Hi, I'd like us to develop a round self-driving robot base that other companies can turn into their own indoor robots: hotel delivery, office patrol, hospital disinfection. They know their application but don't want to develop driving, mapping and charging. Plan on 1,000 a year. Parts and assembly should stay near $2,000 each, and I don't want a big tooling bill for things nobody sees.

It carries 60 kg at up to 1 m/s and has to turn round inside a crowded lift. Keep it within 500 mm across, 360 mm high and 40 kg, so two people can lift it. It must climb 1-in-12 ramps and cross 35 mm lift gaps fully loaded. It needs to see at least 240 degrees around itself, and also things lying on the floor from 250 mm ahead of its front edge. People will lean on it, so 250 N on the edge of the top mustn't tip it over, even empty. It should run 6 hours, find its own charger and be full again within 5 hours. Bumping the charger with 200 N mustn't hurt it, and nor must driving into a kerb.

Customers bolt their equipment to the top with M6 screws, so give them at least 400 mm across. They also need Ethernet, two USB ports and 15 W at 12 V up there. There must be an emergency stop on the base, and a way to wire in their own if their equipment covers ours. Drinks will get spilled on it; the electronics have to survive that.

---

## What 100 kg asks of the tyres

At the limits, base and payload weigh 100 kg. A 1-in-12 ramp takes 981 N x 0.083 = 81 N, plus about 20 N of rolling drag: 101 N. On two 140 mm wheels that is 3.5 N m each.

The lift gap is harder. A 75 mm castor wheel that settles into 35 mm must climb out at 28 degrees, which takes 0.53 of the load on the front castors.

## Turning in a lift, gripping in a hollow

Two driven wheels on the centre line, steered by their speed difference, turn a round body within its own outline. A steered tricycle needs room to swing. Four mecanum wheels need twice the motors, and their small rollers suit gaps badly.

Two drive wheels and four castors on one rigid frame would leave a drive wheel hanging over any hollow. Sprung castors would let the sensors tilt with every payload. So the frame stands on four unsprung swivel castors, and each drive wheel is sprung down, with 10 mm of droop and 14.5 mm of upward travel.

Grip is limited by the empty robot. At 35 kg it weighs 343 N. Pressing each tyre down with 170 N would leave the castors 3 N; 140 N leaves them 63 N. Each wheel has two springs of 1.54 N/mm, squeezed 35 mm, so 2 x 54 N, plus about 33 N of its own weight. The ramp then needs a friction of 101 / 280 = 0.36.

A trailing arm would be cheaper. With a 100 mm arm pivoted at axle height, the peak push of 129 N would change the tyre load by 129 x 70 / 100 = 90 N: more grip in one direction, less in the other. Vertical slides avoid this. A milled aluminium carrier runs in two long ball bushes on 12 mm rods, 84 mm apart. The rods stand between a folded steel yoke below the base plate and a bridge above it.

## Drives that leave room for the battery

The inner face of the tyre lies 156 mm from the centre and the battery's side at 76 mm. An in-line geared motor doesn't fit in those 80 mm together with the suspension. Hub motors do: 5 N m rated, 9 N m peak, 136 rpm at 1 m/s, with their own bearings and encoder. The ramp needs 3.5 N m.

Counting outward gives the diameter: battery 76 mm, upright 98 to 100, yoke 101.5 to 152.5, tyre 156 to 200, hub cap 209, skirt 221 to 224. The top is 450 mm across.

Castors with 100 mm wheels would cross gaps more easily, but they would raise every layer, and the 75 mm wheels already swing close to the skirt.

## A folded frame with no press tools

The cost aim decides here. A cast frame needs a large tool for something nobody sees. Laser-cut, folded S235 sheet needs none.

The base plate is 6 mm thick, so M5 threads are cut straight into it. The battery sits in its middle. Two 2 mm uprights of Z section carry the 3 mm deck. The electronics tray straddles the battery and is bare aluminium, because it takes the motor driver's heat.

## A clear slot under a top that people lean on

The lidar looks out through a 27 mm slot between deck and top. Posts at the front rim would shadow it. All four therefore stand behind it, the first pair 122 mm to the sides and 148 mm back. Seen from the lidar, their edges leave just over 270 degrees clear.

The price is a long overhang. The top is a 3 mm steel ring tray and a 3 mm aluminium plate, 22 mm apart, with two lengthwise ribs and a cross rib, 21.5 mm high, welded to the tray. With 250 N near the front rim, the lengthwise ribs are most stressed at the notch for the light's cable: 250 N x 104 mm / 210 mm³ = 124 MPa, even if they carry everything. S235 yields at 235 MPa.

A depth camera behind the front window looks 20 degrees down for what the lidar passes over.

## Kerbs, skins and spills

Both motors at their peak push with 2 x 9 / 0.07 = 257 N. Plastic skirt lugs shouldn't take that, so a 3 mm steel band stands 0.5 mm behind the front and rear skirts.

A one-piece drum would be caught under the wider top plate, and could only come off downward with the robot lifted. Four moulded ABS panels come off sideways, and clip-in strips hide their screws. The two side panels share a mould, as do the two end skirts and the two side skirts.

The sockets and stop button sit in a recess in the top. It drains through a hose to below the base plate. Foam and a rubber lip seal the deck.

## Energy, charging and stopping

The pack holds 37 V x 20 Ah = 740 Wh. I budget 70 W on average, and 6 hours would allow 123 W. Two nickel-plated brass bars at the rear take 5 A from the charger, so 20 Ah takes 4 hours at best. Two infrared receivers above them follow the charger's beams. Folded cheeks behind their plastic panel lead a bump into the base plate.

The stop loop runs through a link plug in the customer's terminal and then through our button. A customer replaces the link with their own button. Opening the loop brakes the wheels through the driver, and 1 s later two switches in series cut the motor supply. The computer stays on.

## Cables, assembly and service

Motor leads leave through the hollow axles with slack for the travel. Cables to the top rise inside one hollow rear post; the stop button and its leads occupy the other. Besides the posts, only the drain hose crosses the slot, straight behind the lidar.

The drive modules are built on the bench and bolted on from below. Spring bridges, castors, uprights, battery retainer, electronics, sensors and charging panel follow, then deck, posts and top. Battery, skirts and shells come last. The battery comes out downward, with the robot on its side.

## Check against the brief

- **Size:** met; the body is 450 mm across, castor wheels that point diagonally outward make it 460 mm, and it is 324 mm high over the accessory standoffs; 500 and 360 mm are allowed.
- **Mass:** met by estimate; 35 kg nominal, and 36.5 kg by adding up estimates of the pieces, against 40 kg. The wheel brakes that are still missing must fit into the 3.5 kg left, and the first robot must be weighed.
- **60 kg:** met at the castors, which share 701 N and are rated 60 kg each. I estimate that the top sags 0.5 mm of the 2.5 mm above the lidar; to be tested.
- **1 m/s and turning on the spot:** met; 136 rpm at the ramp's 3.5 N m is 50 W of each motor's 150 W, and turning sweeps 460 mm.
- **Ramp:** met on dry floors. With the wheels at full droop the tyres keep 110 N each, and the friction needed rises to 0.46.
- **35 mm gap:** to be tested. The trailing front castors carry 397 N. It takes 397 N x 0.53 = 210 N, so a friction of 0.75 and 7.4 N m, above rated torque but below peak. If the tyres slip, it needs larger castor wheels.
- **250 N on the edge:** met, but it tilts. At the front it overturns with 250 N x 93 mm = 23 N m. The robot nods about 4 degrees until the drive wheels hang, and then its whole weight resists with 343 N x 132 mm = 45 N m. The tilt narrows this to about 42 against 28 N m. At the side it can tilt by 7 to 9 degrees, until the near drive wheel, which stands outside the castors, meets its upper stop and holds it.
- **View:** met, 270 degrees against 240. By geometry the camera sees the floor from 175 mm ahead of the rim, against 250 mm; its near range is to be tested.
- **6 hours:** met on the budget above.
- **5 hours to charge:** missed with everything on. Computer, lidar, light and 15 W for the customer draw 43 W, or 1.2 A of the same 5 A, so the pack takes 20 / 3.8 = 5.3 hours, and the current tapers at the end. The charger and its circuit must give more current, or loads must be switched off.
- **Finding the charger:** to be tested.
- **Emergency stop:** met on the level, where stopping 100 kg from 1 m/s within that 1 s takes 100 N, a friction of 0.36; missed on ramps. Once the motor supply is cut, only a resistor brakes the wheels, and I estimate that the loaded robot rolls down a 1-in-12 ramp at 0.7 to 0.8 m/s. Before release, each drive wheel needs a spring-applied brake with a hand release, strong enough to stop and hold the loaded robot there without power. Only 12 mm are free between hub cap and skirt, so whether a hub motor with such a brake fits is still to be checked.
- **Bump at the charger, kerb, spills:** to be tested. Hitting a kerb at 1 m/s also brings 50 J; how the steel band and base plate absorb it must be worked out first.
- **Customer's interface:** met; a 450 mm top (400 asked) with ten M6 threads, Ethernet, two USB ports, 18 W (15 asked) and the stop terminal. Equipment must clear four standoffs that rise 7 mm.
- **Cost:** not costed; parts, assembly and moulds need quotes at 1,000 a year, against the $2,000. Sheet metal without press tools, shared moulds and bought wheels serve it.

Weak spots still open: grip doesn't grow with payload. A square 10 mm step needs about 370 N at full load, more than the tyres can give, and a run-up at full speed could tip a tall payload. Two limits therefore apply. The customer's manual keeps the payload's centre of mass over the middle of the top and at most 300 mm above it, and the controller holds 0.3 m/s at lift and door sills. With the base at 35 kg and its own centre estimated at 160 mm, that of the loaded robot then lies 449 mm above the floor.

A step that stops it dead at 0.3 m/s has 0.5 x 95 kg x 0.3² = 4.3 J to tip it with. Even facing down a 1-in-12 ramp, tipping means lifting 932 N by 9.6 mm, less 2.5 J from the drive springs: 6.4 J. An emergency stop on that ramp, at a friction of 1 and with the rolling drag, tips with 300 N x 449 mm against 652 N x 132 mm. The difference of 49 N m makes the robot nod 4 degrees, until the drive wheels hang and stop braking. That puts in 3.7 J. From there the robot rolls freely, so only the lift square to the ramp counts: 932 N x 10.3 mm = 9.6 J, less 2 J for the rolling drag, leaves 7.6 J. Lighter payloads keep a similar margin.

At 0.3 m/s a run-up can't be counted on, so at full load the robot may stop at a 10 mm step, and such sills must be ramped or kept off the map. An unmarked one, met at 1 m/s, brings 48 J and can still tip a tall payload. Before release the controller must slow down for steps that the camera finds, which isn't shown yet, and the buyer must say whether both limits suit. There is no parking brake yet, so until the drive wheels have theirs it must be parked on the level. The model still has drive wheels without these brakes.

design.py (build123d, millimetres) builds the pieces and their assembly, and ends with product, the parts list, where each made piece names the folder of its shop programs. Its other words: bodies: what moves as one, the first standing still; joins: how the copies of a body hold; joints: a tree, each at 0 in the pose drawn; stops: copies that meet at the end of a range; rolls: how it runs on the floor; springs: their two ends; order: each copy with the way it comes from, and how far; show: about six seconds of the product at work; along: threaded on before the wire is fixed; carries: the load of its use; yearly: how many are made in a year; spec: the ratings, loads, sizes and flows of such a product; drives: what moves each axis; tools: tool points with their payload; harnesses: wires and cables with their ends, holds and runs, cut to length. Part 1 of 3:

FILE: design.py
"""Round autonomous AGV chassis: two sprung hub motors, four castors, a lidar slot and a payload plate.

The front is -y, the wheel axles lie along x, and bearings are counted from the front toward +x.
"""
import math

from build123d import *


# Payload plate and light band
TOP_R = 225
HEIGHT = 317
PLATE_T = 3
BAND_H = 22
BAND_T = 4
TOP_Z = HEIGHT - PLATE_T
BAND_Z = TOP_Z - BAND_H
RING_TRAY_Z = BAND_Z - PLATE_T
INLAY_H = BAND_H - 0.5  # light ring, hoop, rib and well stay under the standoffs that carry the top plate
RIM_SCREW_R = 218.7
RIM_SCREWS = 8
PAYLOAD_HOLES = [(0, -170), (0, -80), (0, 100), (0, 190), (135, -80), (-135, -80), (180, 10), (-180, 10), (135, 100), (-135, 100)]
STUDS = [(92, 72), (126, 72), (126, 129)]
WELL_STUD = (92, 129)
HOOP_R, HOOP_T = 204, 1  # carrier of the LED strip
HOOP_TABS, HOOP_TAB_W, HOOP_TAB_H, HOOP_SLOT = (20, 140, 260), 10, 2, (20, 10)
HOOP_GAP = 0.2  # butt seam of both hoops at the rear
LED_W, LED_T, LED_ARC, LED_FEED = 10, 1.6, 350, 70
TRAY_RIB_X, TRAY_RIB_YS = 113, (-160, 150)  # stiffeners of the overhang above the lidar
TRAY_RIB_TABS, CROSS_RIB_TABS = (-130, 90), (-70, 70)
TRAY_RIB_NOTCH, TRAY_RIB_NOTCH_Y = (20, 7), -112  # way for the light's lead

# Port recess
WELL_Y, WELL_L, WELL_W = 135, 216, 54
WELL_T = 2
WELL_FLOOR = BAND_Z + WELL_T
WELL_TOP = BAND_Z + INLAY_H
WELL_SILL, DRAIN_AT, DRAIN_D, DRAIN_BORE, DRAIN_L = 2, (0, 147), 11, 7, 16  # a spill leaves by a hose through the base plate
HOSE_D, HOSE_BORE, HOSE_L, HOSE_TOP = 16, 10, 200, RING_TRAY_Z - 1
HOSE_TIE_W, HOSE_TIE_T, HOSE_TIE_Z = 3.6, 1, 281
WELL_STEP_X, WELL_STEP_Z = 56, 310  # the cables pass under this step
WELL_SCREWS = [(x, WELL_Y + y) for x in (-50, 44) for y in (-14, 18)]
PORTS = {"RJ45": (-42, 18), "USB": (-19, 17), "power": (22, 19)}  # x and width of each notch
TERMINAL_SILL, TERMINAL_KERB, KERB_T = 0.5, (23, 22), 1.2  # the terminal's plug lies low, so a kerb round it stands in for the sill
WEEP_D, WEEP_Y = 8, 101  # what overflows a sill drips through the ring tray onto the sealed deck

# Lidar slot
DECK_TOP = 262
DECK_Z = DECK_TOP - PLATE_T
DECK_SCREW_R = 203
DECK_GAP, DECK_SEAL_T = 2, 3  # the shells squeeze a foam tape on the deck's edge by a third
DECK_ANCHOR = (112, WELL_Y)  # holds the deck down on each upright beside the rear post
POST_D = 35
POST_H = RING_TRAY_Z - DECK_TOP
POST_X, POST_Y = 122, 10
POST_PILOT_D, POST_PILOT_H = 14, 2
CABLE_POST_X = 78
CABLE_POST_BORE, CABLE_POST_BOLT_R, CABLE_HOLE = 23, 14.5, 21
LIDAR_Y, LIDAR_D, LIDAR_TOP = -138, 76, 286.5
LIDAR_WINDOW_ZS, LIDAR_WINDOW_STEP = (265, 283), 0.6
LIDAR_SEAL_D, LIDAR_SEAL_BORE, LIDAR_SEAL_T = 106, LIDAR_D - 1, 1.5  # rubber lip under the deck, stretched over the lidar's head

# Drum
DRUM_R = 224
WALL = 3
GAP = 0.3
SEAM = 55  # bearing of the front seams; the rear ones mirror them
SKIRT_Z, SKIRT_TOP = 66, 114
DIP_Z, DIP_INNER, DIP_OUTER, DIP_R = 96, 64, 95, 30
LIP_T, LIP_H = 1.5, 5  # the skirt's lip behind the shell
END_LIP, SIDE_LIP = (SKIRT_TOP, 48), (DIP_Z, 13)  # its height and half angle
RIB_ZS, RIB_H = (160, 256), 6
FACET_Z, FACET_LEAN = 202, 9
WINDOW_HIGH, WINDOW_T = 50, 1.5
WINDOW_FLANK_R, WINDOW_FLANK_AT = 96.5, (29.5, 94)
WINDOW_CORNER_R, WINDOW_TIP_R = 5.5, 34
STRIP_W, STRIP_TOP, STRIP_T = 21, 230.5, 1.8
REBATE_R, FLANGE_T = 219.5, 2  # screw flanges under the strips
SEAM_SCREW_ZS, HOOK_ZS = (142, 202), (127, 217)
HOOK_W, HOOK_T, HOOK_BARB, HOOK_SLOT, HOOK_PLAY = 5, 1.2, 0.7, 4, 0.1
HOOK_RAMP, HOOK_LAND, HOOK_LEAD = 1, 0.4, 2  # the barb's back slopes 35 degrees and lets go under a finger's pull
LUG_R, LUG_W, LUG_T = 208, 14, 2.5
END_LUGS, SIDE_LUGS = (-48, 0, 48), (-28, 28)
GUARD_T, GUARD_Z, GUARD_HALF, GUARD_NOTCH = 3, 68, 60, (30, 10)  # steel band 0.5 behind each end skirt, notched for its lugs

# Wheels
WHEEL_D, TYRE_W, TRACK = 140, 44, 356
AXLE_Z = WHEEL_D / 2
HUB_CAP_D, HUB_CAP_H = 86, 9
AXLE_D, AXLE_FLAT, AXLE_END_X = 16, 6.5, 104
CASTOR_X, CASTOR_Y = 82, 152
CASTOR_D, CASTOR_W, TRAIL, FORK_W = 75, 30, 20, 43
CASTOR_NUT_H, CASTOR_BOLT_END = 5, 3
CASTOR_H, CASTOR_T, RACE_D, RACE_H = 100, 2.5, 50, 8
STEM_D, STEM_L, COLLAR_AF, COLLAR_H = 10, 25, 22, 5  # 3 inch castor with an M10 stem
CROWN_Z = CASTOR_H - COLLAR_H - RACE_H

# Suspension: the frame stands on its four castors, and each drive wheel slides on two sprung guide rods.
# Springs and wheel press each tyre down with 140 N: grip for 5 degrees or a 40 mm gap with full load, and the empty robot keeps its castors down.
DROOP = 10  # the drive wheel follows a hollow this deep
ROD_D, ROD_L, ROD_Y, ROD_THREAD, ROD_HOLE = 12, 125, 42, 15, 14
CARRIER_W, CARRIER_L, CARRIER_H, CARRIER_Z, CARRIER_THREAD = 40, 116, 60, 58, 15
BUSH_OD, BUSH_L, BUSH_LEAD, BUSH_PLAY = 21, 57, 0.5, 0.2  # LM12LUU ball bush in an H7 seat, with its end play
SEAT_D, SEAT_BORE, SEAT_T = 24, 13, 2.5  # the washer under each spring also keeps the bush in
SPRING_OD, SPRING_WIRE, SPRING_COILS, SPRING_FREE = 20, 1.7, 9, 77  # 1.5 N/mm, 54 N as fitted
CLAMP_L, CLAMP_T, CLAMP_GAP, CLAMP_BOLTS = 52, 8, 1, (20, 31)
BUFFER, BUMP_STOP = (15, 8, 4, 6), (25, 30, 6, 10)  # diameter and height of the rubber, then of the stud
YOKE_X, YOKE_W, YOKE_L = 127, 51, 168
YOKE_T, YOKE_FLANGE, YOKE_BOLTS = 4, 24, (28, 198)
CHEEK_L, CHEEK_H = 142, 16
AXLE_NOTCH_R, AXLE_NOTCH_H = 12, 4  # room in the cheeks for the axle's shoulder while the buffer gives
SPRING_BRIDGE_W = 22
CLAMP_Z = AXLE_Z - AXLE_FLAT - CLAMP_T
ROD_Z = CLAMP_Z - DROOP - BUFFER[1]
ROD_TOP = ROD_Z + ROD_L
YOKE_Z = ROD_Z - YOKE_T
CARRIER_TOP = CARRIER_Z + CARRIER_H
SPRING_L = ROD_TOP - CARRIER_TOP - SEAT_T
BUMP = ROD_TOP - BUMP_STOP[1] - CARRIER_TOP

# Frame
SHEET_T = 2
BASE_R, BASE_T = 217.5, 6
BASE_Z = CASTOR_H
BASE_TOP = BASE_Z + BASE_T
WHEEL_BAY_X, WHEEL_BAY_L = 104, 160
UPRIGHT_X, UPRIGHT_FOOT, UPRIGHT_FLANGE = 98, 19, 44
UPRIGHT_FOOT_L, UPRIGHT_L, UPRIGHT_ARCH = 172, 300, (28, 14)
UPRIGHT_SCREWS = [(87, y) for y in (-70, 0, 70)]
SEAM_POST_W, SEAM_POST_TAB_R, SEAM_POST_SCREWS = 26, 196, 12
GROMMET_AT, GROMMET_HOLE, GROMMET_BORE, GROMMET_FLANGE = (90, -100), 20, 15, 23

# Battery and electronics
BATTERY, PAD_T = (152, 188, 82), 5.5  # 10S8P pack of 18650 cells
PAD, PAD_R, PAD_FREE = (142, 96), 8, 8  # the hatch squeezes the foam to PAD_T
BATTERY_BAY, LEAD_X, LEAD_NOTCH = (BATTERY[0] + 2, BATTERY[1] + 2), 60, (20, 14)
HATCH, HATCH_SCREWS = (156, 224), (72, 208)
STRAP_W, STRAP_T, STRAP_Y = 20, 1.2, 60
BATTERY_Z = BASE_Z + PAD_T
BATTERY_TOP = BATTERY_Z + BATTERY[2]
RETAINER_W, RETAINER_SCREWS = 76, (28, 222)
TRAY_TOP, TRAY_L, TRAY_LOW = 200, 204, 112
TRAY_FRONT, TRAY_REAR = (-80, 80), (-90, 52)  # x limits of its two aprons
TRAY_SCREW_Y, TRAY_SCREW_Z = 65, 211
TIE_SPOTS = [(-83, -68), (-83, 52)]
COMPUTER, COMPUTER_Y, COMPUTER_SCREWS = (124, 96, 38), -14, (136, 70)
DRIVER, DRIVER_Z, DRIVER_SCREWS = (124, 70, 31), 148, (138, 50)
EAR_T = 2  # mounting ears of computer and driver
RESISTOR, RESISTOR_Y, RESISTOR_SCREWS = (65, 47.5, 24), -174, (35, 37)  # 100 W brake resistor; the base plate is its heat sink
RESISTOR_CORE, RESISTOR_FOOT, RESISTOR_LUG_X, RESISTOR_LUG_H = 27, 3.5, 44, 12
BRIDGE_TOP, BRIDGE_SCREW_YS, BRIDGE_SCREW_Z = 220, (-140, -118), 231
LIDAR_BODY, LIDAR_SCREWS = 66, 44
LIDAR_DATA_PORT, LIDAR_SUPPLY_PORT = (-10, 22), (12, 9)  # y and height on its right face
CAMERA, CAMERA_UP, CAMERA_BACK, CAMERA_SCREWS = (60, 17, 12), 38, 8.5, 40  # its lenses' place behind the facet
CAMERA_DIP = 20  # it sees the floor from 190 ahead
PCB_T, PCB_LIFT, PCB_EDGE, PCB_HOLE = 1.6, 6, 4.5, 3.2
POWER_PCB, POWER_PCB_AT = (132, 76), (-19, 154)
CONTROL_PCB, CONTROL_PCB_AT = (84, 54), (-28, 66)
PORT_PCB, PORT_PCB_AT, PORT_PCB_Z, PORT_PCB_NOTCH = (108, 46), (-10, 82.5), 295, 11  # 17.4 of room for the stacked USB socket
RJ45_PEGS, RJ45_PEG_Y = 11.43, 17.1  # locating pegs of the RJ45 socket
IR_PCB, IR_SCREWS, IR_EYES, IR_Z, IR_BOSS_L = (60, 22), 50, 24, 204, 10
IR_EYE_D, IR_BAFFLE = 9, (1.6, 16)  # the baffle parts the left beam from the right
CLIP_W, CLIP_T, CLIP_REACH = 10, 1, 6  # nylon P-clips
MOTOR_CLIP_D, MOTOR_CLIP_Y, MOTOR_CLIP_Z = 6, -135, 162
TOP_CLIP_D, TOP_CLIP_Y = 9, 88
# Sockets of the computer: face (-1 front, 1 rear), x, height, mouth width, mouth height, depth
COMPUTER_PORTS = {"lidar": (-1, -52, 26, 12, 7, 13), "camera": (-1, 50, 28, 12.5, 5.2, 12), "supply": (1, -52, 28, 6, 6, 10),
                  "serial": (1, -18, 28, 8, 4.6, 5), "aerial": (1, 3, 30, 6.5, 6.5, 4), "usb 1": (1, 24, 12, 12.5, 5.2, 12),
                  "usb 2": (1, 24, 26, 12.5, 5.2, 12), "lan": (1, 48, 14, 12, 7, 13)}
PHASE_PORT_X, SENSOR_PORT_X = 12, 32  # on the driver's face
DRIVER_SUPPLY_X, DRIVER_CAN_X, DRIVER_PORT_H = -52, -32, 20  # on its upper edge
STOP_HEAD_D, STOP_RISE = 30, 22
STOP_TRAVEL, STOP_DEEP = 4, 30
AERIAL = (50, 14, 1.5)

# Charging dock panel at the rear
DOCK_Y, DOCK_W, DOCK_TOP, DOCK_DEPTH, DOCK_T = 214, 88, 222, 26, 2.5
DOCK_OPENING, DOCK_OPENING_Z = (80, 90), 169
DOCK_SCREW_X, DOCK_SCREW_Y = 50, 195
CONTACT, CONTACT_ZS, CONTACT_SCREWS, CONTACT_EDGE, CONTACT_THREAD = (68, 10, 8), (166, 184), 52, 3, 5
LUG_WINDOW = (40, 7)  # each cable lug lies directly on its bar
STAY_W, STAY_Y, STAY_TOP, STAY_SCREWS = 76, 160, 170, [(22, 198), (-22, 198)]
SWITCH_Z, SWITCH_HOLE, SWITCH_THROW, SWITCH_PITCH = 141, 20, 10, 7  # round rocker switch: on, off, and free to push

# Fasteners
CLEAR = {3: 3.4, 4: 4.5, 5: 5.5, 6: 6.6, 10: 11}  # ISO 273 medium
CLINCH_NUT = {3: (6.3, 1.5), 4: (7.9, 2), 6: (11, 4)}  # diameter, height
CLINCH_HOLE = {3: 4.2, 4: 5.4, 6: 8.7}
SINK_D = 6.72  # ISO 10642 M3
UP = (Align.CENTER, Align.CENTER, Align.MIN)
DOWN = (Align.CENTER, Align.CENTER, Align.MAX)
SIDES = (1, -1)


def polar(radius, bearing):
    return radius * math.sin(math.radians(bearing)), -radius * math.cos(math.radians(bearing))


def corners(size, at=(0, 0)):
    return [(at[0] + i * size[0] / 2, at[1] + j * size[1] / 2) for i in SIDES for j in SIDES]


def pcb_holes(size, at=(0, 0)):
    return corners((size[0] - 2 * PCB_EDGE, size[1] - 2 * PCB_EDGE), at)


SEAMS = (SEAM, 180 - SEAM, 180 + SEAM, -SEAM)
CASTORS = [(s * CASTOR_X, y) for y in (-CASTOR_Y, CASTOR_Y) for s in SIDES]
POSTS = [(s * POST_X, POST_Y) for s in SIDES]
CABLE_POSTS = [(s * CABLE_POST_X, WELL_Y) for s in SIDES]
CABLE_POST_BOLTS = [polar(CABLE_POST_BOLT_R, a) for a in (60, 180, 300)]
CABLE_POST_SCREWS = [(x + u, y + v) for x, y in CABLE_POSTS for u, v in CABLE_POST_BOLTS]
RIM_HOLES = [polar(RIM_SCREW_R, k * 360 / RIM_SCREWS) for k in range(RIM_SCREWS)]
DECK_SCREWS = [polar(DECK_SCREW_R, a) for a in SEAMS]
SEAM_FEET = [tuple(Vector(*polar(DECK_SCREW_R, a)) + Vector(*polar(s * SEAM_POST_SCREWS / 2, a + 90)))[:2] for a in SEAMS for s in SIDES]
SKIRT_SCREWS = [polar(LUG_R, turn + a) for turn, lugs in ((0, END_LUGS), (180, END_LUGS), (90, SIDE_LUGS), (270, SIDE_LUGS)) for a in lugs]
GUARD_R = BASE_R + GUARD_T / 2
GUARD_NOTCHES = [math.degrees(math.asin(polar(LUG_R, a)[0] / GUARD_R)) for a in END_LUGS]
DECK_ANCHORS = [(s * DECK_ANCHOR[0], DECK_ANCHOR[1]) for s in SIDES]
RODS = [(0, s * ROD_Y) for s in SIDES]
SPRING_BRIDGE_FEET = [(0, s * YOKE_BOLTS[1] / 2) for s in SIDES]
SPRING_BRIDGE_SCREWS = [(s * YOKE_X, y) for s in SIDES for x, y in SPRING_BRIDGE_FEET]
RESISTOR_FEET = corners(RESISTOR_SCREWS, (0, RESISTOR_Y))
YOKE_SCREWS = [p for s in SIDES for p in corners(YOKE_BOLTS, (s * YOKE_X, 0))]
FOOT_SCREWS = [(s * x, y) for s in SIDES for x, y in UPRIGHT_SCREWS]
GROMMETS = [(s * GROMMET_AT[0], GROMMET_AT[1]) for s in SIDES] + [DRAIN_AT]
MOTOR_CLIP_REACH = MOTOR_CLIP_D / 2 + CLIP_REACH
TOP_CLIP_SCREW = (CABLE_POST_X + TOP_CLIP_D / 2 + CLIP_REACH, TOP_CLIP_Y)
DOCK_SCREWS = [(s * DOCK_SCREW_X, DOCK_SCREW_Y) for s in SIDES]
FACET = Plane(origin=(0, -DRUM_R, FACET_Z), x_dir=(1, 0, 0), z_dir=(0, -math.cos(math.radians(FACET_LEAN)), math.sin(math.radians(FACET_LEAN))))
CAMERA_SEAT = Plane(origin=FACET.from_local_coords((0, CAMERA_UP, -CAMERA_BACK)), x_dir=FACET.x_dir,
                    z_dir=(0, -math.cos(math.radians(CAMERA_DIP)), -math.sin(math.radians(CAMERA_DIP)))).offset(-CAMERA[2])
DOCK_FACE = Plane.XZ.offset(-DOCK_Y)


# ---------------------------------------------------------------- shared outlines

def radial(bearing, radius):
    """Upright plane that faces outward at this bearing; its y is the height above the floor."""
    return Plane(origin=(*polar(radius, bearing), 0), x_dir=(*polar(1, bearing + 90), 0), z_dir=(*polar(1, bearing), 0))


def meridian(bearing):
    """Plane through the drum's axis: x is the radius, y the height."""
    return Plane(origin=(0, 0, 0), x_dir=(*polar(1, bearing), 0), z_dir=(*polar(1, bearing - 90), 0))


def outline(points, plane=Plane.XY):
    return plane * Face(Wire.make_polygon(points))


def arc_body(profile, half):
    """A profile of (radius, height), swept round the axis from bearing -half to +half."""
    return Solid.revolve(outline(profile, meridian(-half)), 2 * half, Axis.Z)


def turned(profile):
    return Solid.revolve(outline(profile, Plane.XZ), 360, Axis.Z)


def tapped_hole(d, pitch, thread):
    """Blind thread from z = 0 downward, drilled three pitches deeper."""
    core, deep = (d - pitch) / 2, thread + 3 * pitch
    return turned([(0, 0), (d / 2, 0), (d / 2, -thread), (core, -thread), (core, -deep), (0, -deep - 0.6 * core)])


def band(inner, outer, low, high):
    return [(inner, low), (outer, low), (outer, high), (inner, high)]


def less_gap(half, gap=GAP):
    return half - math.degrees(gap / 2 / DRUM_R)


def bent_section(points, thickness, plane):
    """Section of folded sheet along these mid-plane corners; the inside radius is one thickness."""
    with BuildSketch() as section:
        with BuildLine():
            FilletPolyline(*points, radius=1.5 * thickness)
        trace(line_width=thickness)
    return plane * section.sketch.face()


def window_outline(grow=0.0):
    with BuildSketch() as window:
        with Locations((0, WINDOW_HIGH + grow)):
            Rectangle(2 * WINDOW_FLANK_R, WINDOW_FLANK_R, align=(Align.CENTER, Align.MAX))
        for s in SIDES:
            with Locations(Location((s * WINDOW_FLANK_AT[0], WINDOW_FLANK_AT[1]), 90)):
                Circle(WINDOW_FLANK_R + grow, mode=Mode.INTERSECT)
        fillet(window.vertices().sort_by(Axis.Y)[0], WINDOW_TIP_R + grow)
        fillet(window.vertices().group_by(Axis.Y)[-1], WINDOW_CORNER_R + grow)
    return window.sketch.face()


def below_dip(lift):
    """All that lies under the side skirt's upper edge, raised by lift."""
    high, low = SKIRT_TOP + lift, DIP_Z + lift
    with BuildSketch() as region:
        Polygon((-DRUM_R, 0), (DRUM_R, 0), (DRUM_R, high), (DIP_OUTER, high), (DIP_INNER, low),
                (-DIP_INNER, low), (-DIP_OUTER, high), (-DRUM_R, high), align=None)
        fillet(region.vertices().filter_by_position(Axis.X, -DIP_OUTER - 1, DIP_OUTER + 1), DIP_R)
    return Solid.extrude(Plane.XZ * region.sketch.face(), (0, -2 * DRUM_R, 0))


def strip_outline(grow, low):
    radius, centre = STRIP_W / 2 + grow, STRIP_TOP - STRIP_W / 2
    with BuildSketch() as strip:
        with BuildLine():
            Polyline((-radius, centre), (-radius, low), (radius, low), (radius, centre))
            CenterArc((0, centre), radius, 0, 180)
        make_face()
    return strip.sketch.face()


def flange_pad(bearing):
    """Backing of a seam rebate; its flank runs along the mould's pull, with 3 degrees of draft."""
    s, reach, top = math.copysign(1, bearing), STRIP_W / 2 + 1.5, STRIP_TOP + 2.5
    with BuildSketch() as pad:
        with Locations((s * reach, (SKIRT_TOP + GAP + top) / 2)):
            Rectangle(4 * reach, top - SKIRT_TOP - GAP)
        fillet(pad.vertices().group_by(Axis.Y)[-1], reach - 1)
    return Solid.extrude(radial(bearing, REBATE_R - FLANGE_T) * pad.sketch.face(), (*polar(14, -3 * s), 0))


def facet_cut(depth):
    return Solid.make_box(200, 200, 40, FACET.offset(-depth).shift_origin(FACET.from_local_coords((-100, -60, -depth))))


# ---------------------------------------------------------------- drum

def shell_panel(half, low, ribs=RIB_ZS, facet=False):
    """An arc of the white drum with its ribs, and a rebated screw flange along each seam."""
    inner = DRUM_R - WALL
    with BuildPart() as panel:
        add(arc_body(band(inner, DRUM_R + 9, low, DECK_TOP), half + 6))
        for z in ribs:
            add(arc_body([(inner - RIB_H, z - 0.7), (inner + 1, z - 0.95), (inner + 1, z + 0.95), (inner - RIB_H, z + 0.7)], half - 7))
        for s in SIDES:
            add(flange_pad(s * half))
        if facet:
            add(facet_cut(WALL))
            add(facet_cut(0), mode=Mode.SUBTRACT)
        add(arc_body(band(inner - 30, DRUM_R, low, DECK_TOP), less_gap(half)), mode=Mode.INTERSECT)
        for s in SIDES:
            seam = radial(s * half, REBATE_R)
            extrude(seam * strip_outline(0.4, SKIRT_TOP + GAP), 10, mode=Mode.SUBTRACT)
            with BuildSketch(seam):
                with Locations(*[(0, z) for z in SEAM_SCREW_ZS]):
                    Circle(CLEAR[4] / 2)
                with Locations(*[(0, z) for z in HOOK_ZS]):
                    Rectangle(HOOK_W + 2, HOOK_SLOT + 3)
            extrude(amount=-10, mode=Mode.SUBTRACT)
    return panel.part


def make_front_shell():
    with BuildPart() as shell:
        add(shell_panel(SEAM, SKIRT_TOP + GAP, facet=True))
        extrude(FACET.offset(-WINDOW_T) * window_outline(0.35), 6, dir=(0, -1, 0), mode=Mode.SUBTRACT)
        extrude(FACET * window_outline(-3), 8, dir=(0, 1, 0), mode=Mode.SUBTRACT)
    return shell.part


def make_rear_shell():
    with BuildPart() as shell:
        add(shell_panel(SEAM, SKIRT_TOP + GAP, ribs=RIB_ZS[1:]))
        with BuildSketch(Plane.XZ):  # opening for the dock panel
            with Locations((0, DOCK_OPENING_Z)):
                RectangleRounded(*DOCK_OPENING, 6)
        extrude(amount=DRUM_R + 1, mode=Mode.SUBTRACT)
    return shell.part


def make_side_shell():
    with BuildPart() as shell:
        add(shell_panel(90 - SEAM, DIP_Z - 1))
        add(below_dip(GAP), mode=Mode.SUBTRACT)
    return shell.part


def forked_lug(root, tip=5, opening=1):
    """Lug that tapers from y = -root to y = tip, with a flat land under the screw and a slot that opens along y"""
    with BuildPart() as lug:
        with BuildSketch(Plane.XZ.offset(root)):
            Rectangle(LUG_W, LUG_T)
        extrude(amount=-root - tip, taper=0.6)
        Box(LUG_W - 1, 2.8, LUG_T)
        with BuildSketch():
            with Locations((0, 5 * opening)):
                SlotCenterToCenter(10, CLEAR[4], rotation=90)
        extrude(amount=LUG_T, both=True, mode=Mode.SUBTRACT)
    return lug.part


def skirt_lug(bearing):
    x, y = polar(LUG_R, bearing)
    with BuildPart() as lug:
        with Locations((x, y, BASE_Z - LUG_T / 2)):
            add(forked_lug(y + math.sqrt((DRUM_R - 1) ** 2 - max(abs(x) - LUG_W / 2, 0) ** 2)))
        Cylinder(DRUM_R - WALL + 1, HEIGHT, mode=Mode.INTERSECT)
    return lug.part


def skirt_lip(z, half):
    face, root = DRUM_R - WALL - 0.2, DRUM_R - WALL + 1
    return arc_body([(face - LIP_T, z - 2), (root, z - 2.2), (DRUM_R - WALL, z), (face, z), (face, z + LIP_H), (face - LIP_T, z + LIP_H)], half)


def make_end_skirt():
    with BuildPart() as skirt:
        inner = DRUM_R - WALL
        add(arc_body([(inner, SKIRT_Z), (DRUM_R, SKIRT_Z), (DRUM_R, SKIRT_TOP - 0.1), (inner, SKIRT_TOP)], less_gap(SEAM)))
        add(skirt_lip(*END_LIP))
        add([skirt_lug(a) for a in END_LUGS])
    return skirt.part


def make_side_skirt():
    with BuildPart() as skirt:
        add(arc_body(band(DRUM_R - WALL, DRUM_R, SKIRT_Z, SKIRT_TOP + 1), less_gap(90 - SEAM)))
        add(below_dip(0), mode=Mode.INTERSECT)
        add(skirt_lip(*SIDE_LIP))
        add([skirt_lug(a) for a in SIDE_LUGS])
    return skirt.part


def make_seam_strip():
    """Clip-in cover over the shell screws, with a pry notch at its foot."""
    low, catch = SKIRT_TOP + GAP, REBATE_R - FLANGE_T - SHEET_T - HOOK_PLAY
    with BuildPart() as strip:
        extrude(radial(0, DRUM_R - STRIP_T) * strip_outline(0, low), 3)
        with BuildSketch(radial(0, DRUM_R - STRIP_T)):
            with Locations(*[(s * (STRIP_W / 2 - 2), sum(HOOK_ZS) / 2) for s in SIDES]):
                Rectangle(1.2, HOOK_ZS[1] - HOOK_ZS[0] + 6)
        extrude(amount=DRUM_R - STRIP_T - REBATE_R, dir=(0, 1, 0))
        for z, s in zip(HOOK_ZS, (-1, 1)):  # snap hooks
            back, crest = z + s * (HOOK_SLOT / 2 - 0.05), catch - HOOK_RAMP
            tip = crest - HOOK_LAND - HOOK_LEAD
            hook = [(DRUM_R - 1, back), (catch, back), (crest, back + s * HOOK_BARB), (crest - HOOK_LAND, back + s * HOOK_BARB),
                    (tip, back - s * 0.1), (tip, back - s * HOOK_T), (DRUM_R - 1, back - s * (HOOK_T + 0.15))]
            extrude(outline(hook, meridian(0)), HOOK_W / 2, both=True)
        Cylinder(DRUM_R, DECK_TOP, align=UP, mode=Mode.INTERSECT)
        with Locations((0, -DRUM_R, low)):
            Box(10, 10, 3, mode=Mode.SUBTRACT)
    return strip.part


def make_window():
    with BuildPart() as window:
        extrude(window_outline(), WINDOW_T, dir=(0, 0, 1))
    return window.part


# ---------------------------------------------------------------- deck and top

def deck_outline(grow=0):
    radius = DRUM_R - WALL - DECK_GAP + grow
    flat = radius - (DECK_TOP - FACET_Z) * math.tan(math.radians(FACET_LEAN))
    with BuildSketch() as plan:
        Circle(radius)
        with Locations((0, -flat - 20)):
            Rectangle(200, 40, mode=Mode.SUBTRACT)
    return plan.sketch.face()


def make_deck():
    with BuildPart() as deck:
        with BuildSketch():
            add(deck_outline())
            with Locations((0, LIDAR_Y)):
                Circle(LIDAR_D / 2 + 3, mode=Mode.SUBTRACT)
            for d, spots in ((POST_PILOT_D + 0.5, POSTS), (CABLE_HOLE, CABLE_POSTS), (GROMMET_HOLE, [DRAIN_AT]), (3, CABLE_POST_SCREWS)):
                with Locations(*spots):
                    Circle(d / 2, mode=Mode.SUBTRACT)
        extrude(amount=PLATE_T)
        with Locations(*[(x, y, PLATE_T) for x, y in DECK_SCREWS + DECK_ANCHORS]):
            CounterSinkHole(CLEAR[3] / 2, SINK_D / 2, counter_sink_angle=90)
    return deck.part


def make_deck_seal():
    """It lies flush with deck and shells, so that a spill runs off outside the drum"""
    with BuildPart() as seal:
        with BuildSketch():
            add(deck_outline(DECK_SEAL_T))
            add(deck_outline(), mode=Mode.SUBTRACT)
        extrude(amount=PLATE_T)
    return seal.part


def make_lidar_seal():
    with BuildPart() as seal:
        Cylinder(LIDAR_SEAL_D / 2, LIDAR_SEAL_T, align=UP)
        Hole(LIDAR_SEAL_BORE / 2)
    return seal.part


def make_post():
    with BuildPart() as post:
        Cylinder(POST_D / 2, POST_H, align=UP)
        Cylinder(POST_PILOT_D / 2, POST_PILOT_H, align=DOWN)
        rims = post.edges().filter_by(GeomType.CIRCLE)
        chamfer(rims.group_by(SortBy.RADIUS)[-1] + rims.group_by(Axis.Z)[0], 0.5)
        Hole(CLEAR[6] / 2)
    return post.part


def make_cable_post():
    with BuildPart() as post:
        Cylinder(POST_D / 2, POST_H, align=UP)
        Hole(CABLE_POST_BORE / 2)
        chamfer(post.edges().filter_by(GeomType.CIRCLE), 0.5)
        with Locations(*CABLE_POST_BOLTS):
            Hole(CLEAR[3] / 2)
    return post.part


def make_ring_tray():
    with BuildPart() as tray:
        with BuildSketch():
            Circle(TOP_R)
            for d, spots in ((CLEAR[6], POSTS), (CABLE_HOLE, CABLE_POSTS), (CLINCH_HOLE[6], PAYLOAD_HOLES), (DRAIN_D + 0.6, [DRAIN_AT]),
                             (CLINCH_HOLE[3], RIM_HOLES + pcb_holes(PORT_PCB, PORT_PCB_AT)), (3, WELL_SCREWS + [TOP_CLIP_SCREW]),
                             (WEEP_D, [(x, WEEP_Y) for x, width in PORTS.values()])):
                with Locations(*spots):
                    Circle(d / 2, mode=Mode.SUBTRACT)
            with Locations(*[Location(polar(HOOP_R - HOOP_T / 2, a), a) for a in HOOP_TABS]):
                Rectangle(HOOP_TAB_W + 0.8, PLATE_T, mode=Mode.SUBTRACT)
            with Locations(*[(s * TRAY_RIB_X, y) for s in SIDES for y in TRAY_RIB_TABS],
                           *[Location((x, TRAY_RIB_YS[0] + PLATE_T / 2), 90) for x in CROSS_RIB_TABS]):
                Rectangle(PLATE_T + 0.4, HOOP_TAB_W + 0.8, mode=Mode.SUBTRACT)
        extrude(amount=PLATE_T)
        with Locations(*[(x, y, PLATE_T) for x, y in CABLE_POST_SCREWS]):
            CounterSinkHole(CLEAR[3] / 2, SINK_D / 2, counter_sink_angle=90)
    return tray.part


def rib_strip(ends, tabs):
    """Strip that stands on edge with its tabs in the ring tray, and is stitch-welded there"""
    with BuildPart() as rib:
        with BuildSketch():
            with Locations((ends[0], 0)):
                Rectangle(ends[1] - ends[0], INLAY_H, align=Align.MIN)
            with Locations(*[(x, 0) for x in tabs]):
                Rectangle(HOOP_TAB_W, 2 * HOOP_TAB_H)
        extrude(amount=PLATE_T)
    return rib.part


def make_tray_rib():
    with BuildPart() as rib:
        add(rib_strip(TRAY_RIB_YS, TRAY_RIB_TABS))
        with BuildSketch():
            with Locations((TRAY_RIB_NOTCH_Y, INLAY_H)):
                RectangleRounded(TRAY_RIB_NOTCH[0], 2 * TRAY_RIB_NOTCH[1], 4)
        extrude(amount=PLATE_T, mode=Mode.SUBTRACT)
    return rib.part


def make_cross_rib():
    half = TRAY_RIB_X - PLATE_T / 2 - GAP
    return rib_strip((-half, half), CROSS_RIB_TABS)


def make_top_plate():
    with BuildPart() as plate:
        with BuildSketch():
            Circle(TOP_R)
            with Locations((0, WELL_Y)):
                SlotOverall(WELL_L, WELL_W, mode=Mode.SUBTRACT)
            for d, spots in ((CLEAR[6], PAYLOAD_HOLES), (CLINCH_HOLE[3], STUDS)):
                with Locations(*spots):
                    Circle(d / 2, mode=Mode.SUBTRACT)
        extrude(amount=PLATE_T)
        with Locations(*[(x, y, PLATE_T) for x, y in RIM_HOLES]):
            CounterSinkHole(CLEAR[3] / 2, SINK_D / 2, counter_sink_angle=90)
    return plate.part


def make_light_ring():
    """Its seam is cemented shut; the rim standoffs centre it, and a bed of clear silicone holds it on the tray."""
    with BuildPart() as ring:
        add(arc_body(band(TOP_R - BAND_T, TOP_R, 0, INLAY_H), less_gap(180, HOOP_GAP)))
    return ring.part


def make_led_hoop():
    with BuildPart() as hoop:
        add(arc_body(band(HOOP_R - HOOP_T, HOOP_R, 0, INLAY_H), less_gap(180, HOOP_GAP)))
        tab = arc_body(band(HOOP_R - HOOP_T, HOOP_R, -HOOP_TAB_H, 0), math.degrees(HOOP_TAB_W / 2 / HOOP_R))
        with Locations(*[Rot(0, 0, a) for a in HOOP_TABS]):
            add(tab)
        with BuildSketch(radial(LED_FEED, HOOP_R)):  # way for the strip's lead
            with Locations((0, BAND_H / 2)):
                SlotOverall(*HOOP_SLOT)
        extrude(amount=5, both=True, mode=Mode.SUBTRACT)
    return hoop.part


def well_body(grow):
    """The recess's room (grow = 0) or its outside, with 1.5 degrees of draft."""
    with BuildPart() as body:
        with BuildSketch(Plane.XY.offset(WELL_FLOOR - grow)):
            with Locations((0, WELL_Y)):
                SlotOverall(WELL_L + 2 * grow - 1, WELL_W + 2 * grow - 1)
        extrude(amount=WELL_TOP - WELL_FLOOR + grow)
        draft(body.faces().filter_by(Plane.XY, reverse=True), Plane.XY.offset(WELL_FLOOR), -1.5)
        step = [(WELL_STEP_X + grow - 1, RING_TRAY_Z), (WELL_L, RING_TRAY_Z), (WELL_L, WELL_STEP_Z - grow), (WELL_STEP_X + grow, WELL_STEP_Z - grow)]
        extrude(outline(step, Plane.XZ), TOP_R, both=True, mode=Mode.SUBTRACT)
    return body.part


def port_notch(name):
    """Opening in the front wall for an RJ45, two USB-A or a 3.81 mm terminal socket"""
    (x, w), sill = PORTS[name], WELL_FLOOR + (TERMINAL_SILL if name == "power" else WELL_SILL)
    notch = [(x - w / 2, sill), (x + w / 2, sill), (x + w / 2 + 0.5, HEIGHT), (x - w / 2 - 0.5, HEIGHT)]
    return Solid.extrude(outline(notch, Plane.XZ), (0, WELL_Y, 0))


def make_port_well():
    with BuildPart() as well:
        add(well_body(WELL_T))
        add(well_body(0), mode=Mode.SUBTRACT)
        with Locations((*DRAIN_AT, BAND_Z)):
            Cone(DRAIN_D / 2 - 0.2, DRAIN_D / 2, DRAIN_L, align=DOWN)
        chamfer(well.edges().sort_by(Axis.Z)[0], 0.6)
        with Locations((*DRAIN_AT, WELL_FLOOR)):
            Cone(DRAIN_BORE / 2, DRAIN_BORE / 2 + 0.2, DRAIN_L + WELL_T, align=DOWN, mode=Mode.SUBTRACT)
        add([port_notch(name) for name in PORTS], mode=Mode.SUBTRACT)
        with BuildSketch(Plane.XY.offset(WELL_FLOOR)):
            with Locations((PORTS["power"][0], WELL_Y - WELL_W / 2)):
                Rectangle(*TERMINAL_KERB, align=(Align.CENTER, Align.MIN))
                Rectangle(TERMINAL_KERB[0] - 2 * KERB_T, TERMINAL_KERB[1] - KERB_T, align=(Align.CENTER, Align.MIN), mode=Mode.SUBTRACT)
        extrude(amount=WELL_SILL)
        with Locations(*[(x, y, WELL_FLOOR) for x, y in WELL_SCREWS + [WELL_STUD]]):
            Hole(CLEAR[3] / 2)
        with Locations((*CABLE_POSTS[1], WELL_FLOOR)):
            Hole(16.2 / 2)  # IEC 60947-5-1 hole for a 16 mm button
    return well.part


# ---------------------------------------------------------------- frame

def make_base_plate():
    holes = ((CLEAR[STEM_D], CASTORS), (GROMMET_HOLE, GROMMETS), (CLEAR[4], SEAM_FEET),
             (5, YOKE_SCREWS + SPRING_BRIDGE_SCREWS + FOOT_SCREWS + STAY_SCREWS + corners(RETAINER_SCREWS) + corners(HATCH_SCREWS)),
             (4, SKIRT_SCREWS + DOCK_SCREWS + RESISTOR_FEET))
    with BuildPart() as base:
        with BuildSketch() as plan:
            Circle(BASE_R)
            with Locations(*[(s * (WHEEL_BAY_X + BASE_R / 2), 0) for s in SIDES]):
                Rectangle(BASE_R, WHEEL_BAY_L, mode=Mode.SUBTRACT)
            Rectangle(*BATTERY_BAY, mode=Mode.SUBTRACT)
            with Locations((LEAD_X, BATTERY_BAY[1] / 2)):
                Rectangle(LEAD_NOTCH[0], 2 * LEAD_NOTCH[1], mode=Mode.SUBTRACT)
            fillet(plan.vertices(), 3)
            with Locations(*[(0, s * STRAP_Y) for s in SIDES]):
                RectangleRounded(BATTERY_BAY[0] + 2 * STRAP_T, STRAP_W + 6, 3, mode=Mode.SUBTRACT)
            for d, spots in holes:
                with Locations(*spots):
                    Circle(d / 2, mode=Mode.SUBTRACT)
        extrude(amount=BASE_T)
    return base.part


def make_skirt_guard():
    """Rolled band, stitch-welded to the base plate's rim and flush with its top; it takes a kerb's push off the skirt."""
    with BuildPart() as guard:
        add(arc_body(band(BASE_R, BASE_R + GUARD_T, GUARD_Z, BASE_TOP), GUARD_HALF))
        notch = arc_body(band(BASE_R - 1, DRUM_R, BASE_TOP - GUARD_NOTCH[1], BASE_TOP), math.degrees(GUARD_NOTCH[0] / 2 / GUARD_R))
        with Locations(*[Rot(0, 0, a) for a in GUARD_NOTCHES]):
            add(notch, mode=Mode.SUBTRACT)
    return guard.part


def make_upright():
    """Z section on the left that carries the deck and a post; its toes stand beside the castors."""
    web, low, high = UPRIGHT_X + SHEET_T / 2, BASE_TOP + SHEET_T / 2, DECK_Z - SHEET_T / 2
    screws = [(s * TRAY_SCREW_Y, TRAY_SCREW_Z) for s in SIDES] + [(y, BRIDGE_SCREW_Z) for y in BRIDGE_SCREW_YS]
    with BuildPart() as upright:
        section = [(UPRIGHT_X - UPRIGHT_FOOT, low), (web, low), (web, high), (UPRIGHT_X + UPRIGHT_FLANGE, high)]
        extrude(bent_section(section, SHEET_T, Plane.XZ), UPRIGHT_L / 2, both=True)
        toe = (UPRIGHT_L - UPRIGHT_FOOT_L) / 2
        with Locations(*[(web, s * (UPRIGHT_L - toe) / 2, BASE_TOP) for s in SIDES]):
            Box(3 * UPRIGHT_FOOT, toe, 3 * SHEET_T, align=UP, mode=Mode.SUBTRACT)
            Box(SHEET_T, toe, 3 * SHEET_T, align=UP)
        with BuildSketch(Plane.YZ):
            with Locations(*[(s * (UPRIGHT_FOOT_L + UPRIGHT_ARCH[0]) / 2, BASE_TOP) for s in SIDES]):
                RectangleRounded(UPRIGHT_ARCH[0], 2 * UPRIGHT_ARCH[1], 6)
            with Locations((-42, 155), (42, 155)):
                RectangleRounded(54, 56, 10)
            with Locations(*screws):
                Circle(CLEAR[4] / 2)
            with Locations((MOTOR_CLIP_Y, MOTOR_CLIP_Z + MOTOR_CLIP_REACH)):
                Circle(3 / 2)
        extrude(amount=TOP_R, mode=Mode.SUBTRACT)
        with Locations(*[(x, y, low) for x, y in UPRIGHT_SCREWS]):
            Cylinder(CLEAR[5] / 2, SHEET_T, mode=Mode.SUBTRACT)
        for size, spot in ((6, POSTS[0]), (3, DECK_ANCHOR)):
            with Locations((*spot, high)):
                Cylinder(CLINCH_HOLE[size] / 2, SHEET_T, mode=Mode.SUBTRACT)
    return upright.part


def make_right_upright():
    with BuildPart() as upright:
        add(make_upright())
        mirror(about=Plane.YZ, mode=Mode.REPLACE)
    return upright.part


def make_seam_post():
    web, low, high = REBATE_R - FLANGE_T - SHEET_T / 2, BASE_TOP + SHEET_T / 2, DECK_Z - SHEET_T / 2
    with BuildPart() as post:
        section = [(SEAM_POST_TAB_R, low), (web, low), (web, high), (SEAM_POST_TAB_R, high)]
        extrude(bent_section(section, SHEET_T, meridian(0)), SEAM_POST_W / 2, both=True)
        with BuildSketch(radial(0, web)):
            with Locations(*[(0, z) for z in SEAM_SCREW_ZS]):
                Circle(CLINCH_HOLE[4] / 2)
            with Locations(*[(0, z) for z in HOOK_ZS]):
                Rectangle(HOOK_W + 0.4, HOOK_SLOT)
        extrude(amount=SHEET_T, both=True, mode=Mode.SUBTRACT)
        with Locations(*[(s * SEAM_POST_SCREWS / 2, -DECK_SCREW_R, low) for s in SIDES]):
            Cylinder(CLINCH_HOLE[4] / 2, SHEET_T, mode=Mode.SUBTRACT)
        with Locations((0, -DECK_SCREW_R, high)):
            Cylinder(CLINCH_HOLE[3] / 2, SHEET_T, mode=Mode.SUBTRACT)
    return post.part


def make_battery_pad():
    with BuildPart() as pad:
        with BuildSketch():
            RectangleRounded(*PAD, PAD_R)
        extrude(amount=PAD_FREE)
    return pad.part


def make_battery_hatch():
    """Cover under the strapped battery, which is changed with the robot laid on its side and its plug pulled behind the rear shell."""
    with BuildPart() as hatch:
        with BuildSketch():
            RectangleRounded(*HATCH, 5)
            with Locations(*corners(HATCH_SCREWS)):
                Circle(CLEAR[5] / 2, mode=Mode.SUBTRACT)
        extrude(amount=PLATE_T)
    return hatch.part


def make_battery_retainer():
    top, low = BATTERY_TOP + PLATE_T / 2, BASE_TOP + PLATE_T / 2
    lip, leg = (size / 2 + PLATE_T / 2 for size in BATTERY_BAY)
    toe = RETAINER_SCREWS[1] / 2 + 9
    with BuildPart() as retainer:
        strap = [(-toe, low), (-leg, low), (-leg, top), (leg, top), (leg, low), (toe, low)]
        extrude(bent_section(strap, PLATE_T, Plane.YZ), RETAINER_W / 2, both=True)
        extrude(bent_section([(-lip, top - 22), (-lip, top), (lip, top), (lip, top - 22)], PLATE_T, Plane.XZ), 45, both=True)
        with Locations(*[(x, y, low) for x, y in corners(RETAINER_SCREWS)]):
            Cylinder(CLEAR[5] / 2, PLATE_T, mode=Mode.SUBTRACT)
    return retainer.part


def make_electronics_tray():
    """Saddle over the battery: the driver on its front apron, the power board on the rear one."""
    top, apron, cheek = TRAY_TOP - SHEET_T / 2, TRAY_L / 2 - SHEET_T / 2, UPRIGHT_X - SHEET_T / 2
    faces = ((Plane.XY.offset(top), 4, corners(COMPUTER_SCREWS, (0, COMPUTER_Y))),
             (Plane.XY.offset(top), 3, pcb_holes(CONTROL_PCB, CONTROL_PCB_AT)),
             (Plane.XZ.offset(apron), 4, corners(DRIVER_SCREWS, (0, DRIVER_Z))),
             (Plane.XZ.offset(-apron), 3, pcb_holes(POWER_PCB, POWER_PCB_AT)),
             *[(Plane.YZ.offset(s * cheek), 4, [(TRAY_SCREW_Y, TRAY_SCREW_Z), (-TRAY_SCREW_Y, TRAY_SCREW_Z)]) for s in SIDES])
    with BuildPart() as tray:
        across = [(-cheek, TRAY_SCREW_Z + 8), (-cheek, top), (cheek, top), (cheek, TRAY_SCREW_Z + 8)]
        extrude(bent_section(across, SHEET_T, Plane.XZ), TRAY_SCREW_Y + 15, both=True)
        for y, (x0, x1) in ((-apron, TRAY_FRONT), (apron, TRAY_REAR)):
            extrude(bent_section([(0, top), (y, top), (y, TRAY_LOW)], SHEET_T, Plane.YZ.offset(x0)), x1 - x0, dir=(1, 0, 0))
        for plane, thread, spots in faces:
            with BuildSketch(plane):
                with Locations(*spots):
                    Circle(CLINCH_HOLE[thread] / 2)
            extrude(amount=SHEET_T, both=True, mode=Mode.SUBTRACT)
        with BuildSketch(Plane.XY.offset(top)):  # bridges for cable ties
            with Locations(*[(x + s * 3.5, y) for x, y in TIE_SPOTS for s in SIDES]):
                SlotOverall(7, 2.5, rotation=90)
        extrude(amount=SHEET_T, both=True, mode=Mode.SUBTRACT)
    return tray.part


def make_sensor_bridge():
    """Seat of the lidar between the uprights, with a tab that leans forward and carries the camera."""
    floor, cheek, rear = BRIDGE_TOP - SHEET_T / 2, UPRIGHT_X - SHEET_T / 2, BRIDGE_SCREW_YS[1] + 10
    tip = CAMERA_SEAT.from_local_coords((0, CAMERA[1] / 2, -SHEET_T / 2))
    knee = tip.Y + (tip.Z - floor) * math.tan(math.radians(CAMERA_DIP))
    with BuildPart() as bridge:
        across = [(-cheek, BRIDGE_SCREW_Z + 8), (-cheek, floor), (cheek, floor), (cheek, BRIDGE_SCREW_Z + 8)]
        extrude(bent_section(across, SHEET_T, Plane.XZ.offset(-rear)), UPRIGHT_L / 2 + rear, dir=(0, -1, 0))
        extrude(bent_section([(rear, floor), (knee, floor), (tip.Y, tip.Z)], SHEET_T, Plane.YZ), CAMERA[0] / 2, both=True)
        with Locations(*[(x, y, floor) for x, y in corners((LIDAR_SCREWS, LIDAR_SCREWS), (0, LIDAR_Y))]):
            Cylinder(CLEAR[3] / 2, SHEET_T, mode=Mode.SUBTRACT)
        with BuildSketch(Plane.YZ):
            with Locations(*[(y, BRIDGE_SCREW_Z) for y in BRIDGE_SCREW_YS]):
                Circle(CLINCH_HOLE[4] / 2)
        extrude(amount=TOP_R, both=True, mode=Mode.SUBTRACT)
        with BuildSketch(CAMERA_SEAT):
            with GridLocations(CAMERA_SCREWS, 0, 2, 1):
                Circle(CLEAR[3] / 2)
        extrude(amount=-SHEET_T, mode=Mode.SUBTRACT)
    return bridge.part

# ---------------------------------------------------------------- suspension

def hat_section(brim):
    """Section that spans the wheel bay: its web lies on z = 0, and its brims end at this height."""
    web, leg, tip = YOKE_T / 2, YOKE_L / 2 - YOKE_T / 2, YOKE_L / 2 + YOKE_FLANGE
    return bent_section([(-tip, brim - web), (-leg, brim - web), (-leg, web), (leg, web), (leg, brim - web), (tip, brim - web)], YOKE_T, Plane.YZ)


def make_yoke():
    """Hat section under the base plate on which the guide rods stand; two cheeks, folded up from its floor, stiffen it."""
    web, cheek, brim = YOKE_T / 2, YOKE_W / 2 - YOKE_T / 2, BASE_Z - YOKE_Z
    with BuildPart() as yoke:
        extrude(hat_section(brim), YOKE_W / 2, both=True)
        with Locations(*[(s * YOKE_W / 2, 0, web) for s in SIDES]):  # bend reliefs
            Box(5 * YOKE_T, CHEEK_L + 2 * YOKE_T, YOKE_T, mode=Mode.SUBTRACT)
        extrude(bent_section([(-cheek, CHEEK_H), (-cheek, web), (cheek, web), (cheek, CHEEK_H)], YOKE_T, Plane.XZ), CHEEK_L / 2, both=True)
        with BuildSketch(Plane.YZ):
            with Locations((0, CHEEK_H - AXLE_NOTCH_H + AXLE_NOTCH_R)):
                Circle(AXLE_NOTCH_R)
        extrude(amount=YOKE_W, both=True, mode=Mode.SUBTRACT)
        with Locations(*[(x, y, brim) for x, y in corners(YOKE_BOLTS) + SPRING_BRIDGE_FEET]):  # the middle holes clear the tips of the bridge's screws
            Hole(CLEAR[5] / 2)
        with Locations(*RODS):
            Hole(CLEAR[6] / 2)
        Hole(BUFFER[2] / 2)  # tapped
    return yoke.part


def make_spring_bridge():
    """Hat section over the base plate that holds the rods' upper ends, the springs and the bump stop; z = 0 is its top"""
    with BuildPart() as bridge:
        extrude(hat_section(ROD_TOP + YOKE_T - BASE_TOP), SPRING_BRIDGE_W / 2, both=True)
        for d, spots in ((CLEAR[5], SPRING_BRIDGE_FEET), (CLEAR[6], RODS), (BUMP_STOP[2], [(0, 0)])):
            with Locations(*spots):
                Hole(d / 2)
    return bridge.part


def make_spring():
    with BuildPart() as spring:
        Cylinder(SPRING_OD / 2, SPRING_L, align=UP)
        Hole(SPRING_OD / 2 - SPRING_WIRE)
    return spring.part


def make_wheel_carrier():
    """It slides on the rods; z = 0 is its underside. The axle bears up into the groove, its flat 1 mm proud of the step"""
    axle = AXLE_Z - CARRIER_Z
    step = axle - AXLE_FLAT + CLAMP_GAP
    with BuildPart() as carrier:
        Box(CARRIER_W, CARRIER_L, CARRIER_H, align=UP)
        Box(CARRIER_W, CLAMP_L + 2 * CLAMP_GAP, step, align=UP, mode=Mode.SUBTRACT)
        with BuildSketch(Plane.YZ):
            SlotCenterToCenter(2 * axle, AXLE_D, rotation=90)
        extrude(amount=CARRIER_W, both=True, mode=Mode.SUBTRACT)
        with Locations(*[Pos(x, y, step) * Rot(180, 0, 0) for x, y in corners(CLAMP_BOLTS)]):
            add(tapped_hole(6, 1, CARRIER_THREAD), mode=Mode.SUBTRACT)
        with Locations(*[(x, y, CARRIER_H) for x, y in RODS]):
            CounterBoreHole(ROD_HOLE / 2, BUSH_OD / 2, BUSH_L + BUSH_PLAY)  # 21 H7
            CounterSinkHole(ROD_HOLE / 2, BUSH_OD / 2 + BUSH_LEAD, counter_sink_angle=90)
    return carrier.part


def make_axle_clamp():
    with BuildPart() as clamp:
        with BuildSketch():
            RectangleRounded(CARRIER_W, CLAMP_L, 3)
            with Locations(*corners(CLAMP_BOLTS)):
                Circle(CLEAR[6] / 2, mode=Mode.SUBTRACT)
        extrude(amount=CLAMP_T)
    return clamp.part


# ---------------------------------------------------------------- dock panel and boards

def dock_lips():
    """They close the shell's opening above and below the flat panel."""
    with BuildPart() as lips:
        with BuildSketch(DOCK_FACE):
            with Locations(*[(0, DOCK_OPENING_Z + s * (DOCK_OPENING[1] / 2 + 1)) for s in SIDES]):
                Rectangle(DOCK_OPENING[0] - 10, 1.8)
        extrude(amount=-10, taper=1)
        Cylinder(DRUM_R - WALL - GAP, HEIGHT, align=UP, mode=Mode.INTERSECT)
    return lips.part


def make_dock_panel():
    """Insulating carrier of the charging bars, the main switch and the infrared board."""
    inside = DOCK_FACE.offset(DOCK_T)
    with BuildPart() as panel:
        with BuildSketch(DOCK_FACE):
            with Locations((0, DOCK_TOP / 2)):
                RectangleRounded(DOCK_W, DOCK_TOP, 5)
        extrude(amount=DOCK_DEPTH)
        draft(panel.faces().filter_by(Plane.XZ, reverse=True), DOCK_FACE, -1.5)
        with BuildSketch(inside.offset(DOCK_DEPTH)):
            with Locations((0, DOCK_TOP / 2)):
                RectangleRounded(DOCK_W - 2 * DOCK_T + 1.5, DOCK_TOP - 2 * DOCK_T + 1.5, 3.2)
        extrude(amount=-DOCK_DEPTH, taper=1.5, mode=Mode.SUBTRACT)
        Box(2 * TOP_R, 2 * TOP_R, 2 * BASE_TOP, mode=Mode.SUBTRACT)
        with Locations(*[(x, y, BASE_TOP + LUG_T / 2) for x, y in DOCK_SCREWS]):
            add(forked_lug(DOCK_SCREW_Y - DOCK_Y + DOCK_DEPTH, 12, -1))
        add(dock_lips())
        with BuildSketch(inside):
            with Locations(*[(s * IR_SCREWS / 2, IR_Z) for s in SIDES]):
                Circle(3.2)
        extrude(amount=IR_BOSS_L, taper=1)
        with BuildSketch(inside):
            with Locations((0, IR_Z)):
                Rectangle(*IR_BAFFLE)
        extrude(amount=IR_BOSS_L - 2.5, taper=1)
        with BuildSketch(inside.offset(IR_BOSS_L)):
            with Locations(*[(s * IR_SCREWS / 2, IR_Z) for s in SIDES]):
                Circle(2.4 / 2)
        extrude(amount=0.5 - IR_BOSS_L, taper=0.6, mode=Mode.SUBTRACT)
        with BuildSketch(DOCK_FACE):
            for d, spots in ((SWITCH_HOLE, [(0, SWITCH_Z)]), (IR_EYE_D, [(s * IR_EYES / 2, IR_Z) for s in SIDES]),
                             (CLEAR[3], [(s * CONTACT_SCREWS / 2, z) for s in SIDES for z in CONTACT_ZS])):
                with Locations(*spots):
                    Circle(d / 2)
            with Locations(*[(0, z) for z in CONTACT_ZS]):
                SlotOverall(*LUG_WINDOW)
        extrude(amount=DOCK_T, mode=Mode.SUBTRACT)
    return panel.part


def make_dock_stay():
    """Its two cheeks back the dock panel and lead the docking push into the base plate."""
    cheek, floor, face = STAY_W / 2 - SHEET_T / 2, BASE_TOP + SHEET_T / 2, DOCK_Y - DOCK_T
    with BuildPart() as stay:
        section = [(-cheek, STAY_TOP), (-cheek, floor), (cheek, floor), (cheek, STAY_TOP)]
        extrude(bent_section(section, SHEET_T, Plane.XZ.offset(-face)), face - STAY_Y, dir=(0, -1, 0))
        slope = [(STAY_Y, BASE_TOP + 14), (face - 10, STAY_TOP), (STAY_Y, STAY_TOP)]
        extrude(outline(slope, Plane.YZ), STAY_W, both=True, mode=Mode.SUBTRACT)
        with Locations(*[(x, y, floor) for x, y in STAY_SCREWS]):
            Cylinder(CLEAR[5] / 2, SHEET_T, mode=Mode.SUBTRACT)
    return stay.part


def make_charging_bar():
    with BuildPart() as bar:
        with BuildSketch():
            SlotOverall(*CONTACT[:2])
        extrude(amount=CONTACT[2])
        fillet(bar.edges().group_by(Axis.Z)[-1], CONTACT_EDGE)
        with Locations(*[Pos(s * CONTACT_SCREWS / 2, 0) * Rot(180, 0, 0) for s in (-1, 0, 1)]):
            add(tapped_hole(3, 0.5, CONTACT_THREAD), mode=Mode.SUBTRACT)
    return bar.part


def bare_board(size, holes, notch=None):
    with BuildPart() as board:
        with BuildSketch():
            Rectangle(*size)
            with Locations(*holes):
                Circle(PCB_HOLE / 2, mode=Mode.SUBTRACT)
            if notch:
                with Locations((notch[0], notch[1] + 10)):
                    SlotCenterToCenter(20, PORT_PCB_NOTCH, rotation=90, mode=Mode.SUBTRACT)
        extrude(amount=PCB_T)
    return board.part


def make_power_board():
    return bare_board(POWER_PCB, pcb_holes(POWER_PCB))


def make_control_board():
    return bare_board(CONTROL_PCB, pcb_holes(CONTROL_PCB))


def make_port_board():
    x, y = PAYLOAD_HOLES[2]
    pegs = [(PORTS["RJ45"][0] - PORT_PCB_AT[0] + s * RJ45_PEGS / 2, RJ45_PEG_Y) for s in SIDES]
    return bare_board(PORT_PCB, pcb_holes(PORT_PCB) + pegs, (x - PORT_PCB_AT[0], y - PORT_PCB_AT[1]))


def make_infrared_board():
    return bare_board(IR_PCB, [(s * IR_SCREWS / 2, 0) for s in SIDES])


# ---------------------------------------------------------------- bought wheels
# Hub motor: z is the axle and points outward, z = 0 is the middle of the tyre.

def make_motor_stator():
    """Hollow axle with its flat, the bearings' inner rings, the spider, 24 teeth and the sensor board"""
    end, shoulder = AXLE_END_X - TRACK / 2, YOKE_X + CARRIER_W / 2 - TRACK / 2
    with BuildPart() as stator:
        add(turned([(4, end), (AXLE_D / 2 - 0.5, end), (AXLE_D / 2, end + 0.5), (AXLE_D / 2, shoulder), (10, shoulder), (10, -21),
                    (13, -21), (13, -2), (28, -2), (28, -11), (33, -11), (33, 11), (28, 11), (28, 2), (13, 2), (13, 26), (0, 26),
                    (0, end + 6), (4, end + 6)]))
        with BuildSketch():
            with PolarLocations(39, 24):
                Rectangle(13, 4)
            with PolarLocations(46, 24):
                Rectangle(2, 10)
        extrude(amount=11, both=True)
        add(arc_body(band(12, 30, -12.6, -11), 60))
        with Locations((-AXLE_FLAT - 2, 0, end)):
            Box(4, AXLE_D, shoulder - end, align=UP, mode=Mode.SUBTRACT)
    return stator.part


def make_motor_winding():
    """Copper coils round the teeth"""
    with BuildPart() as winding:
        add(turned(band(33.5, 44.5, -14.5, 14.5)))
        with PolarLocations(39, 24):
            Box(14, 4, 22, mode=Mode.SUBTRACT)
    return winding.part


def make_motor_hub():
    """Rim with its conical cap, the outer bearing's ring and 20 magnets."""
    side = TYRE_W / 2
    with BuildPart() as hub:
        add(turned([(0, side + HUB_CAP_H), (HUB_CAP_D / 2, side + HUB_CAP_H), (63, side + 0.5), (63, side), (57, side), (57, -side + 3),
                    (50.5, -side + 3), (50.5, side), (42, 27.5), (22, 27.5), (22, 17), (13.1, 17), (13.1, 27.5), (0, 27.5)]))
        with PolarLocations(49.3, 20):
            Box(3, 13.5, 22)
    return hub.part


def make_motor_cover():
    """Inner side cover with its bearing ring and six screws"""
    side = TYRE_W / 2
    with BuildPart() as cover:
        add(turned([(10.3, -side - 1), (22, -side - 1), (24, -side), (57, -side), (57, -side + 3), (22, -side + 3), (22, -13.5),
                    (13.1, -13.5), (13.1, -21.1), (10.3, -21.1)]))
        with Locations((0, 0, -side)):
            with PolarLocations(53.7, 6):
                Cylinder(2.7, 1.5, align=DOWN)
    return cover.part


def make_motor_tyre():
    with BuildPart() as tyre:
        add(turned(band(57, WHEEL_D / 2, -TYRE_W / 2, TYRE_W / 2)))
        fillet(tyre.edges().filter_by(GeomType.CIRCLE).group_by(SortBy.RADIUS)[-1], 7)
    return tyre.part
